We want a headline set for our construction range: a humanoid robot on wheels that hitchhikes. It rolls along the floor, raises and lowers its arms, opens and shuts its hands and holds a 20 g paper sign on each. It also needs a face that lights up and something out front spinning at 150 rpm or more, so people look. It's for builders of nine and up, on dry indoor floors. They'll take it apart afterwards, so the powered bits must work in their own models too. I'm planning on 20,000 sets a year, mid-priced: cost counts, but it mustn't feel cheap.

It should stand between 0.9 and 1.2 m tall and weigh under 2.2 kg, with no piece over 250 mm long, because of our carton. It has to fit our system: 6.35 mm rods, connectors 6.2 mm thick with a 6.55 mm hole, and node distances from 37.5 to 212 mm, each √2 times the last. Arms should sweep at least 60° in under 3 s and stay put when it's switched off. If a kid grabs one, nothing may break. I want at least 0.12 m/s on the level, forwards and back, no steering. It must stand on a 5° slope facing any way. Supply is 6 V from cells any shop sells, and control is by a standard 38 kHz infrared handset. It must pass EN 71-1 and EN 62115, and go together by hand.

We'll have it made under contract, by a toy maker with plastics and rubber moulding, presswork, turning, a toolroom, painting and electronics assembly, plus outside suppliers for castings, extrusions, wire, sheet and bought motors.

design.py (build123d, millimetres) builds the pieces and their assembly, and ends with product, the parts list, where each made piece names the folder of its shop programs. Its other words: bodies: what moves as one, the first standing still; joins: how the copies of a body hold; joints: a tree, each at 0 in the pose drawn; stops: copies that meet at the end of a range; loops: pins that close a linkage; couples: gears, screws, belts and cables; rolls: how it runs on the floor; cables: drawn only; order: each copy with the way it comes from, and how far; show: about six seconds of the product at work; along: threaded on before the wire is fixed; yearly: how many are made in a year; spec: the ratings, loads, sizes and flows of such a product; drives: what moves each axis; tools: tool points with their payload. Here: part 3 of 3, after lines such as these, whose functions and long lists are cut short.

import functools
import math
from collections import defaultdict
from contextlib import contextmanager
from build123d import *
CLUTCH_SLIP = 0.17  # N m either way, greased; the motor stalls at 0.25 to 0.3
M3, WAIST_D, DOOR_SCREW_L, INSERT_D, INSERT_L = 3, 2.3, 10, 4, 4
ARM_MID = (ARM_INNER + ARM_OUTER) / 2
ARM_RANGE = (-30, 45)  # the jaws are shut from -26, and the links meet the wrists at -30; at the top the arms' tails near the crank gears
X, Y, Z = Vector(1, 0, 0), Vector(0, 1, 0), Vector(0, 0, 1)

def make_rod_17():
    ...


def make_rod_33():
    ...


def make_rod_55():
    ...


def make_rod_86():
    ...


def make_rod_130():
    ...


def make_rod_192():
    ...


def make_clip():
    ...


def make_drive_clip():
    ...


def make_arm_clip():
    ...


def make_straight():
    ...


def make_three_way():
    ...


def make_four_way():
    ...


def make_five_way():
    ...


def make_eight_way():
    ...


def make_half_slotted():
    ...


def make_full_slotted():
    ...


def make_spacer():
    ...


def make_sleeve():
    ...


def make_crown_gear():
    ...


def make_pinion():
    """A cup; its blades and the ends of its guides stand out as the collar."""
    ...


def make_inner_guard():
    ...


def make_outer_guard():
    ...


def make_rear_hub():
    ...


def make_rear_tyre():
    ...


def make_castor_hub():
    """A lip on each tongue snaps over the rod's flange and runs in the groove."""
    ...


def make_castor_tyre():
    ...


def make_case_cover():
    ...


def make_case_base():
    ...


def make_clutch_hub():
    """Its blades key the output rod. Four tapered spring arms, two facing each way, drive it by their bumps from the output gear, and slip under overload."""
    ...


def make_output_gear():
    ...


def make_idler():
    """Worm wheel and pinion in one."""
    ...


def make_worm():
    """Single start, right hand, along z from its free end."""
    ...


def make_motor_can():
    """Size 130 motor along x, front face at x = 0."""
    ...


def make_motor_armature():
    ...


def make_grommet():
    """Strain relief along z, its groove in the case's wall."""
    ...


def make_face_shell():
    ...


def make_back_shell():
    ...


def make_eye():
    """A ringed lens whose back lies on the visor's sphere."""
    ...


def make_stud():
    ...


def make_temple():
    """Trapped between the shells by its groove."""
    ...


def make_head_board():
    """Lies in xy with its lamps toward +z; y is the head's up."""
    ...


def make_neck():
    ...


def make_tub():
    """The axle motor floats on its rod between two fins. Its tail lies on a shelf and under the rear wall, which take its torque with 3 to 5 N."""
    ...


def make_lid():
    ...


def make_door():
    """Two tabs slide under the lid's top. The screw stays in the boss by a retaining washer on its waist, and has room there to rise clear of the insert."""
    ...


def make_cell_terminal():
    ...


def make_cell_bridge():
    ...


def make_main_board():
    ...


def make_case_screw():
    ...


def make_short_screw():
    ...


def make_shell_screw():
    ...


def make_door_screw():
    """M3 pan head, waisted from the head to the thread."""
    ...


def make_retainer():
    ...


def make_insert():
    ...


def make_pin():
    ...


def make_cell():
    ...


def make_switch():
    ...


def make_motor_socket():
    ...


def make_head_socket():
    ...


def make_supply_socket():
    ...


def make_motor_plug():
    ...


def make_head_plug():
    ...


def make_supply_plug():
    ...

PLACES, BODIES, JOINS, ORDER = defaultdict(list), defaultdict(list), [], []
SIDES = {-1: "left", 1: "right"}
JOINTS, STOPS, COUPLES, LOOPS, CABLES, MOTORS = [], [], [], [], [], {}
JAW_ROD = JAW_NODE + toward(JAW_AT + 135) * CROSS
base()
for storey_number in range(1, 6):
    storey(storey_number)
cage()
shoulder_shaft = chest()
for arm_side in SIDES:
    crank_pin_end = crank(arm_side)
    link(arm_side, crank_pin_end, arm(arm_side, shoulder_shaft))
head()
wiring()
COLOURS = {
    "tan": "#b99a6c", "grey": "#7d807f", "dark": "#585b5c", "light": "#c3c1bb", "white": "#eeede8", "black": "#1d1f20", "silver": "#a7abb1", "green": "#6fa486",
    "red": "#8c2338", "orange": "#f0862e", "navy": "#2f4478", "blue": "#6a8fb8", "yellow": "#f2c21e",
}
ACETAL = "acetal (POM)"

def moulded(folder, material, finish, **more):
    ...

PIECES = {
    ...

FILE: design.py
    "Idler pin": {"bought": "ISO2338 2x24"},
    "Case screw": {"bought": "TAPPING 2.2x9.5"},
    "Short screw": {"bought": "TAPPING 2.2x6.5"},
    "Shell screw": {"bought": "TAPPING 2.9x13"},
    "Door screw": {"bought": "DIN 7964 captive screw M3x10, waisted, pan head", "finish": "zinc steel", "material": "steel", "grams": 0.8,
                   "threads": [{"male": True, "d": M3, "pitch": 0.5, "from": [0, 0, INSERT_L - DOOR_SCREW_L], "to": [0, 0, -DOOR_SCREW_L]}]},
    "Door washer": {"bought": "retaining washer for M3 captive screw, 2.26 x 5 x 0.4", "finish": "white plastic", "material": "PA6", "grams": 0.01, "flexible": True},
    "Door insert": {"bought": "INSERT M3x4"},
    "Cell": {"bought": "CELL AA"},
    "Switch": {"bought": "SWITCH rocker", "finish": "black plastic"},
    "Motor socket": {"bought": "JST XH side-entry socket, 2 poles, 3 A", "finish": "white plastic", "material": "PA6", "grams": 0.3},
    "Head socket": {"bought": "JST XH side-entry socket, 5 poles, 3 A", "finish": "white plastic", "material": "PA6", "grams": 0.6},
    "Supply socket": {"bought": "JST XH top-entry socket, 2 poles, 3 A", "finish": "white plastic", "material": "PA6", "grams": 0.3},
    "Supply plug": {"bought": "JST XH plug, 2 poles, 3 A", "finish": "white plastic", "material": "PA6", "grams": 0.2},
    "Motor plug": {"bought": "JST XH plug, 2 poles, 3 A", "finish": "white plastic", "material": "PA6", "grams": 0.2},
    "Head plug": {"bought": "JST XH plug, 5 poles, 3 A", "finish": "white plastic", "material": "PA6", "grams": 0.5},
}
for kit_name in sorted(PLACES.keys() - PIECES.keys()):  # the kit's mouldings, named by shape and colour
    shape, _, tint = kit_name.rpartition(" ")
    PIECES[kit_name] = moulded(shape.lower().replace(" ", "_").replace("-", "_"), ACETAL, COLOURS[tint] + " plastic")


@functools.cache
def built(maker):
    return maker()


def copies(name, maker):
    return [place * built(maker) for place in PLACES[name]]


if __name__ == "__main__":
    assembly = Compound(children=[
        *copies("Arm clip orange", make_arm_clip),  # Arm clip orange
        *copies("Back shell", make_back_shell),  # Back shell
        *copies("Case base black", make_case_base),  # Case base black
        *copies("Case base blue", make_case_base),  # Case base blue
        *copies("Case base red", make_case_base),  # Case base red
        *copies("Case cover black", make_case_cover),  # Case cover black
        *copies("Case cover blue", make_case_cover),  # Case cover blue
        *copies("Case cover red", make_case_cover),  # Case cover red
        *copies("Case screw", make_case_screw),  # Case screw
        *copies("Castor hub", make_castor_hub),  # Castor hub
        *copies("Castor tyre", make_castor_tyre),  # Castor tyre
        *copies("Cell", make_cell),  # Cell
        *copies("Cell bridge", make_cell_bridge),  # Cell bridge
        *copies("Cell door", make_door),  # Cell door
        *copies("Cell terminal", make_cell_terminal),  # Cell terminal
        *copies("Clip dark", make_clip),  # Clip dark
        *copies("Clip green", make_clip),  # Clip green
        *copies("Clip grey", make_clip),  # Clip grey
        *copies("Clip light", make_clip),  # Clip light
        *copies("Clutch hub", make_clutch_hub),  # Clutch hub
        *copies("Cord grommet", make_grommet),  # Cord grommet
        *copies("Crown gear black", make_crown_gear),  # Crown gear black
        *copies("Crown gear yellow", make_crown_gear),  # Crown gear yellow
        *copies("Door insert", make_insert),  # Door insert
        *copies("Door screw", make_door_screw),  # Door screw
        *copies("Door washer", make_retainer),  # Door washer
        *copies("Drive clip grey", make_drive_clip),  # Drive clip grey
        *copies("Eight-way black", make_eight_way),  # Eight-way black
        *copies("Eight-way white", make_eight_way),  # Eight-way white
        *copies("Eye lens", make_eye),  # Eye lens
        *copies("Face shell", make_face_shell),  # Face shell
        *copies("Five-way light", make_five_way),  # Five-way light
        *copies("Four-way green", make_four_way),  # Four-way green
        *copies("Four-way grey", make_four_way),  # Four-way grey
        *copies("Full slotted blue", make_full_slotted),  # Full slotted blue
        *copies("Half slotted grey", make_half_slotted),  # Half slotted grey
        *copies("Head board", make_head_board),  # Head board
        *copies("Head plug", make_head_plug),  # Head plug
        *copies("Head socket", make_head_socket),  # Head socket
        *copies("Idler", make_idler),  # Idler
        *copies("Idler pin", make_pin),  # Idler pin
        *copies("Inner guard black", make_inner_guard),  # Inner guard black
        *copies("Lid", make_lid),  # Lid
        *copies("Main board", make_main_board),  # Main board
        *copies("Motor armature", make_motor_armature),  # Motor armature
        *copies("Motor can", make_motor_can),  # Motor can
        *copies("Motor plug", make_motor_plug),  # Motor plug
        *copies("Motor socket", make_motor_socket),  # Motor socket
        *copies("Mouth stud", make_stud),  # Mouth stud
        *copies("Neck", make_neck),  # Neck
        *copies("Outer guard black", make_outer_guard),  # Outer guard black
        *copies("Output gear", make_output_gear),  # Output gear
        *copies("Pinion", make_pinion),  # Pinion
        *copies("Rear hub", make_rear_hub),  # Rear hub
        *copies("Rear tyre", make_rear_tyre),  # Rear tyre
        *copies("Rod 130 green", make_rod_130),  # Rod 130 green
        *copies("Rod 130 grey", make_rod_130),  # Rod 130 grey
        *copies("Rod 130 orange", make_rod_130),  # Rod 130 orange
        *copies("Rod 130 red", make_rod_130),  # Rod 130 red
        *copies("Rod 130 tan", make_rod_130),  # Rod 130 tan
        *copies("Rod 17 black", make_rod_17),  # Rod 17 black
        *copies("Rod 17 silver", make_rod_17),  # Rod 17 silver
        *copies("Rod 192 grey", make_rod_192),  # Rod 192 grey
        *copies("Rod 33 silver", make_rod_33),  # Rod 33 silver
        *copies("Rod 55 blue", make_rod_55),  # Rod 55 blue
        *copies("Rod 55 green", make_rod_55),  # Rod 55 green
        *copies("Rod 55 navy", make_rod_55),  # Rod 55 navy
        *copies("Rod 55 silver", make_rod_55),  # Rod 55 silver
        *copies("Rod 55 tan", make_rod_55),  # Rod 55 tan
        *copies("Rod 86 grey", make_rod_86),  # Rod 86 grey
        *copies("Rod 86 tan", make_rod_86),  # Rod 86 tan
        *copies("Shell screw", make_shell_screw),  # Shell screw
        *copies("Short screw", make_short_screw),  # Short screw
        *copies("Sleeve silver", make_sleeve),  # Sleeve silver
        *copies("Spacer blue", make_spacer),  # Spacer blue
        *copies("Straight dark", make_straight),  # Straight dark
        *copies("Straight tan", make_straight),  # Straight tan
        *copies("Supply plug", make_supply_plug),  # Supply plug
        *copies("Supply socket", make_supply_socket),  # Supply socket
        *copies("Switch", make_switch),  # Switch
        *copies("Temple lens", make_temple),  # Temple lens
        *copies("Three-way dark", make_three_way),  # Three-way dark
        *copies("Tub", make_tub),  # Tub
        *copies("Worm", make_worm),  # Worm
    ])

product = {
    "name": "K'NEX humanoid hitchhiking robot",
    "yearly": 20000,
    "pieces": PIECES,
    "bodies": {"frame": [], **{name: members for name, members in BODIES.items() if name != "frame"}},
    "joins": JOINS,
    "joints": JOINTS,
    "stops": STOPS,
    "couples": COUPLES,
    "loops": LOOPS,
    "drives": [  # 1.1 mN m x 220 x 0.41 at each motor's rod; the peaks are where its clutch slips, but at the shoulder where the arms' two clips turn
        {"joint": "shoulder", "by": MOTORS["chest"]["by"], "rated": 0.55, "peak": 0.8, "speed": 33},
        {"joint": "yellow gear", "by": MOTORS["cage"]["by"], "rated": 0.1, "peak": CLUTCH_SLIP, "speed": 194},
        {"joint": "rear axle", "by": MOTORS["axle"]["by"], "rated": 0.1, "peak": CLUTCH_SLIP, "speed": 194},
    ],
    # The payload is a paper sign on each hand: it hangs by a loop on the jaw's two fingers, which point upward in every pose
    "tools": [{"on": next(c for c in BODIES[name + " jaw"] if c.startswith("Three-way")), "at": list(JAW_ROD + X * s * ARM_MID), "payload_kg": 0.02} for s, name in SIDES.items()],
    "rolls": {"along": [0, -1, 0], "wheels": [["rear axle", "Rear tyre-1"], ["rear axle", "Rear tyre-2"], ["left castor wheel", "Castor tyre-1"], ["right castor wheel", "Castor tyre-2"]], "driven_by": "rear axle"},
    "cables": CABLES,
    "order": ORDER,
    "show": [
        {"move": {"rear axle": -270, "yellow gear": 270}, "seconds": 1.5, "steady": True},
        {"move": {"shoulder": ARM_RANGE[1], "yellow gear": 540}, "seconds": 1.5},
        {"light": True, "seconds": 0.5},
        {"move": {"shoulder": ARM_RANGE[0], "yellow gear": 900}, "seconds": 2},
        {"move": {"shoulder": 0, "yellow gear": 1080}, "seconds": 1},
    ],
    "spec": {"grams": 2000, "volts": 6},
}
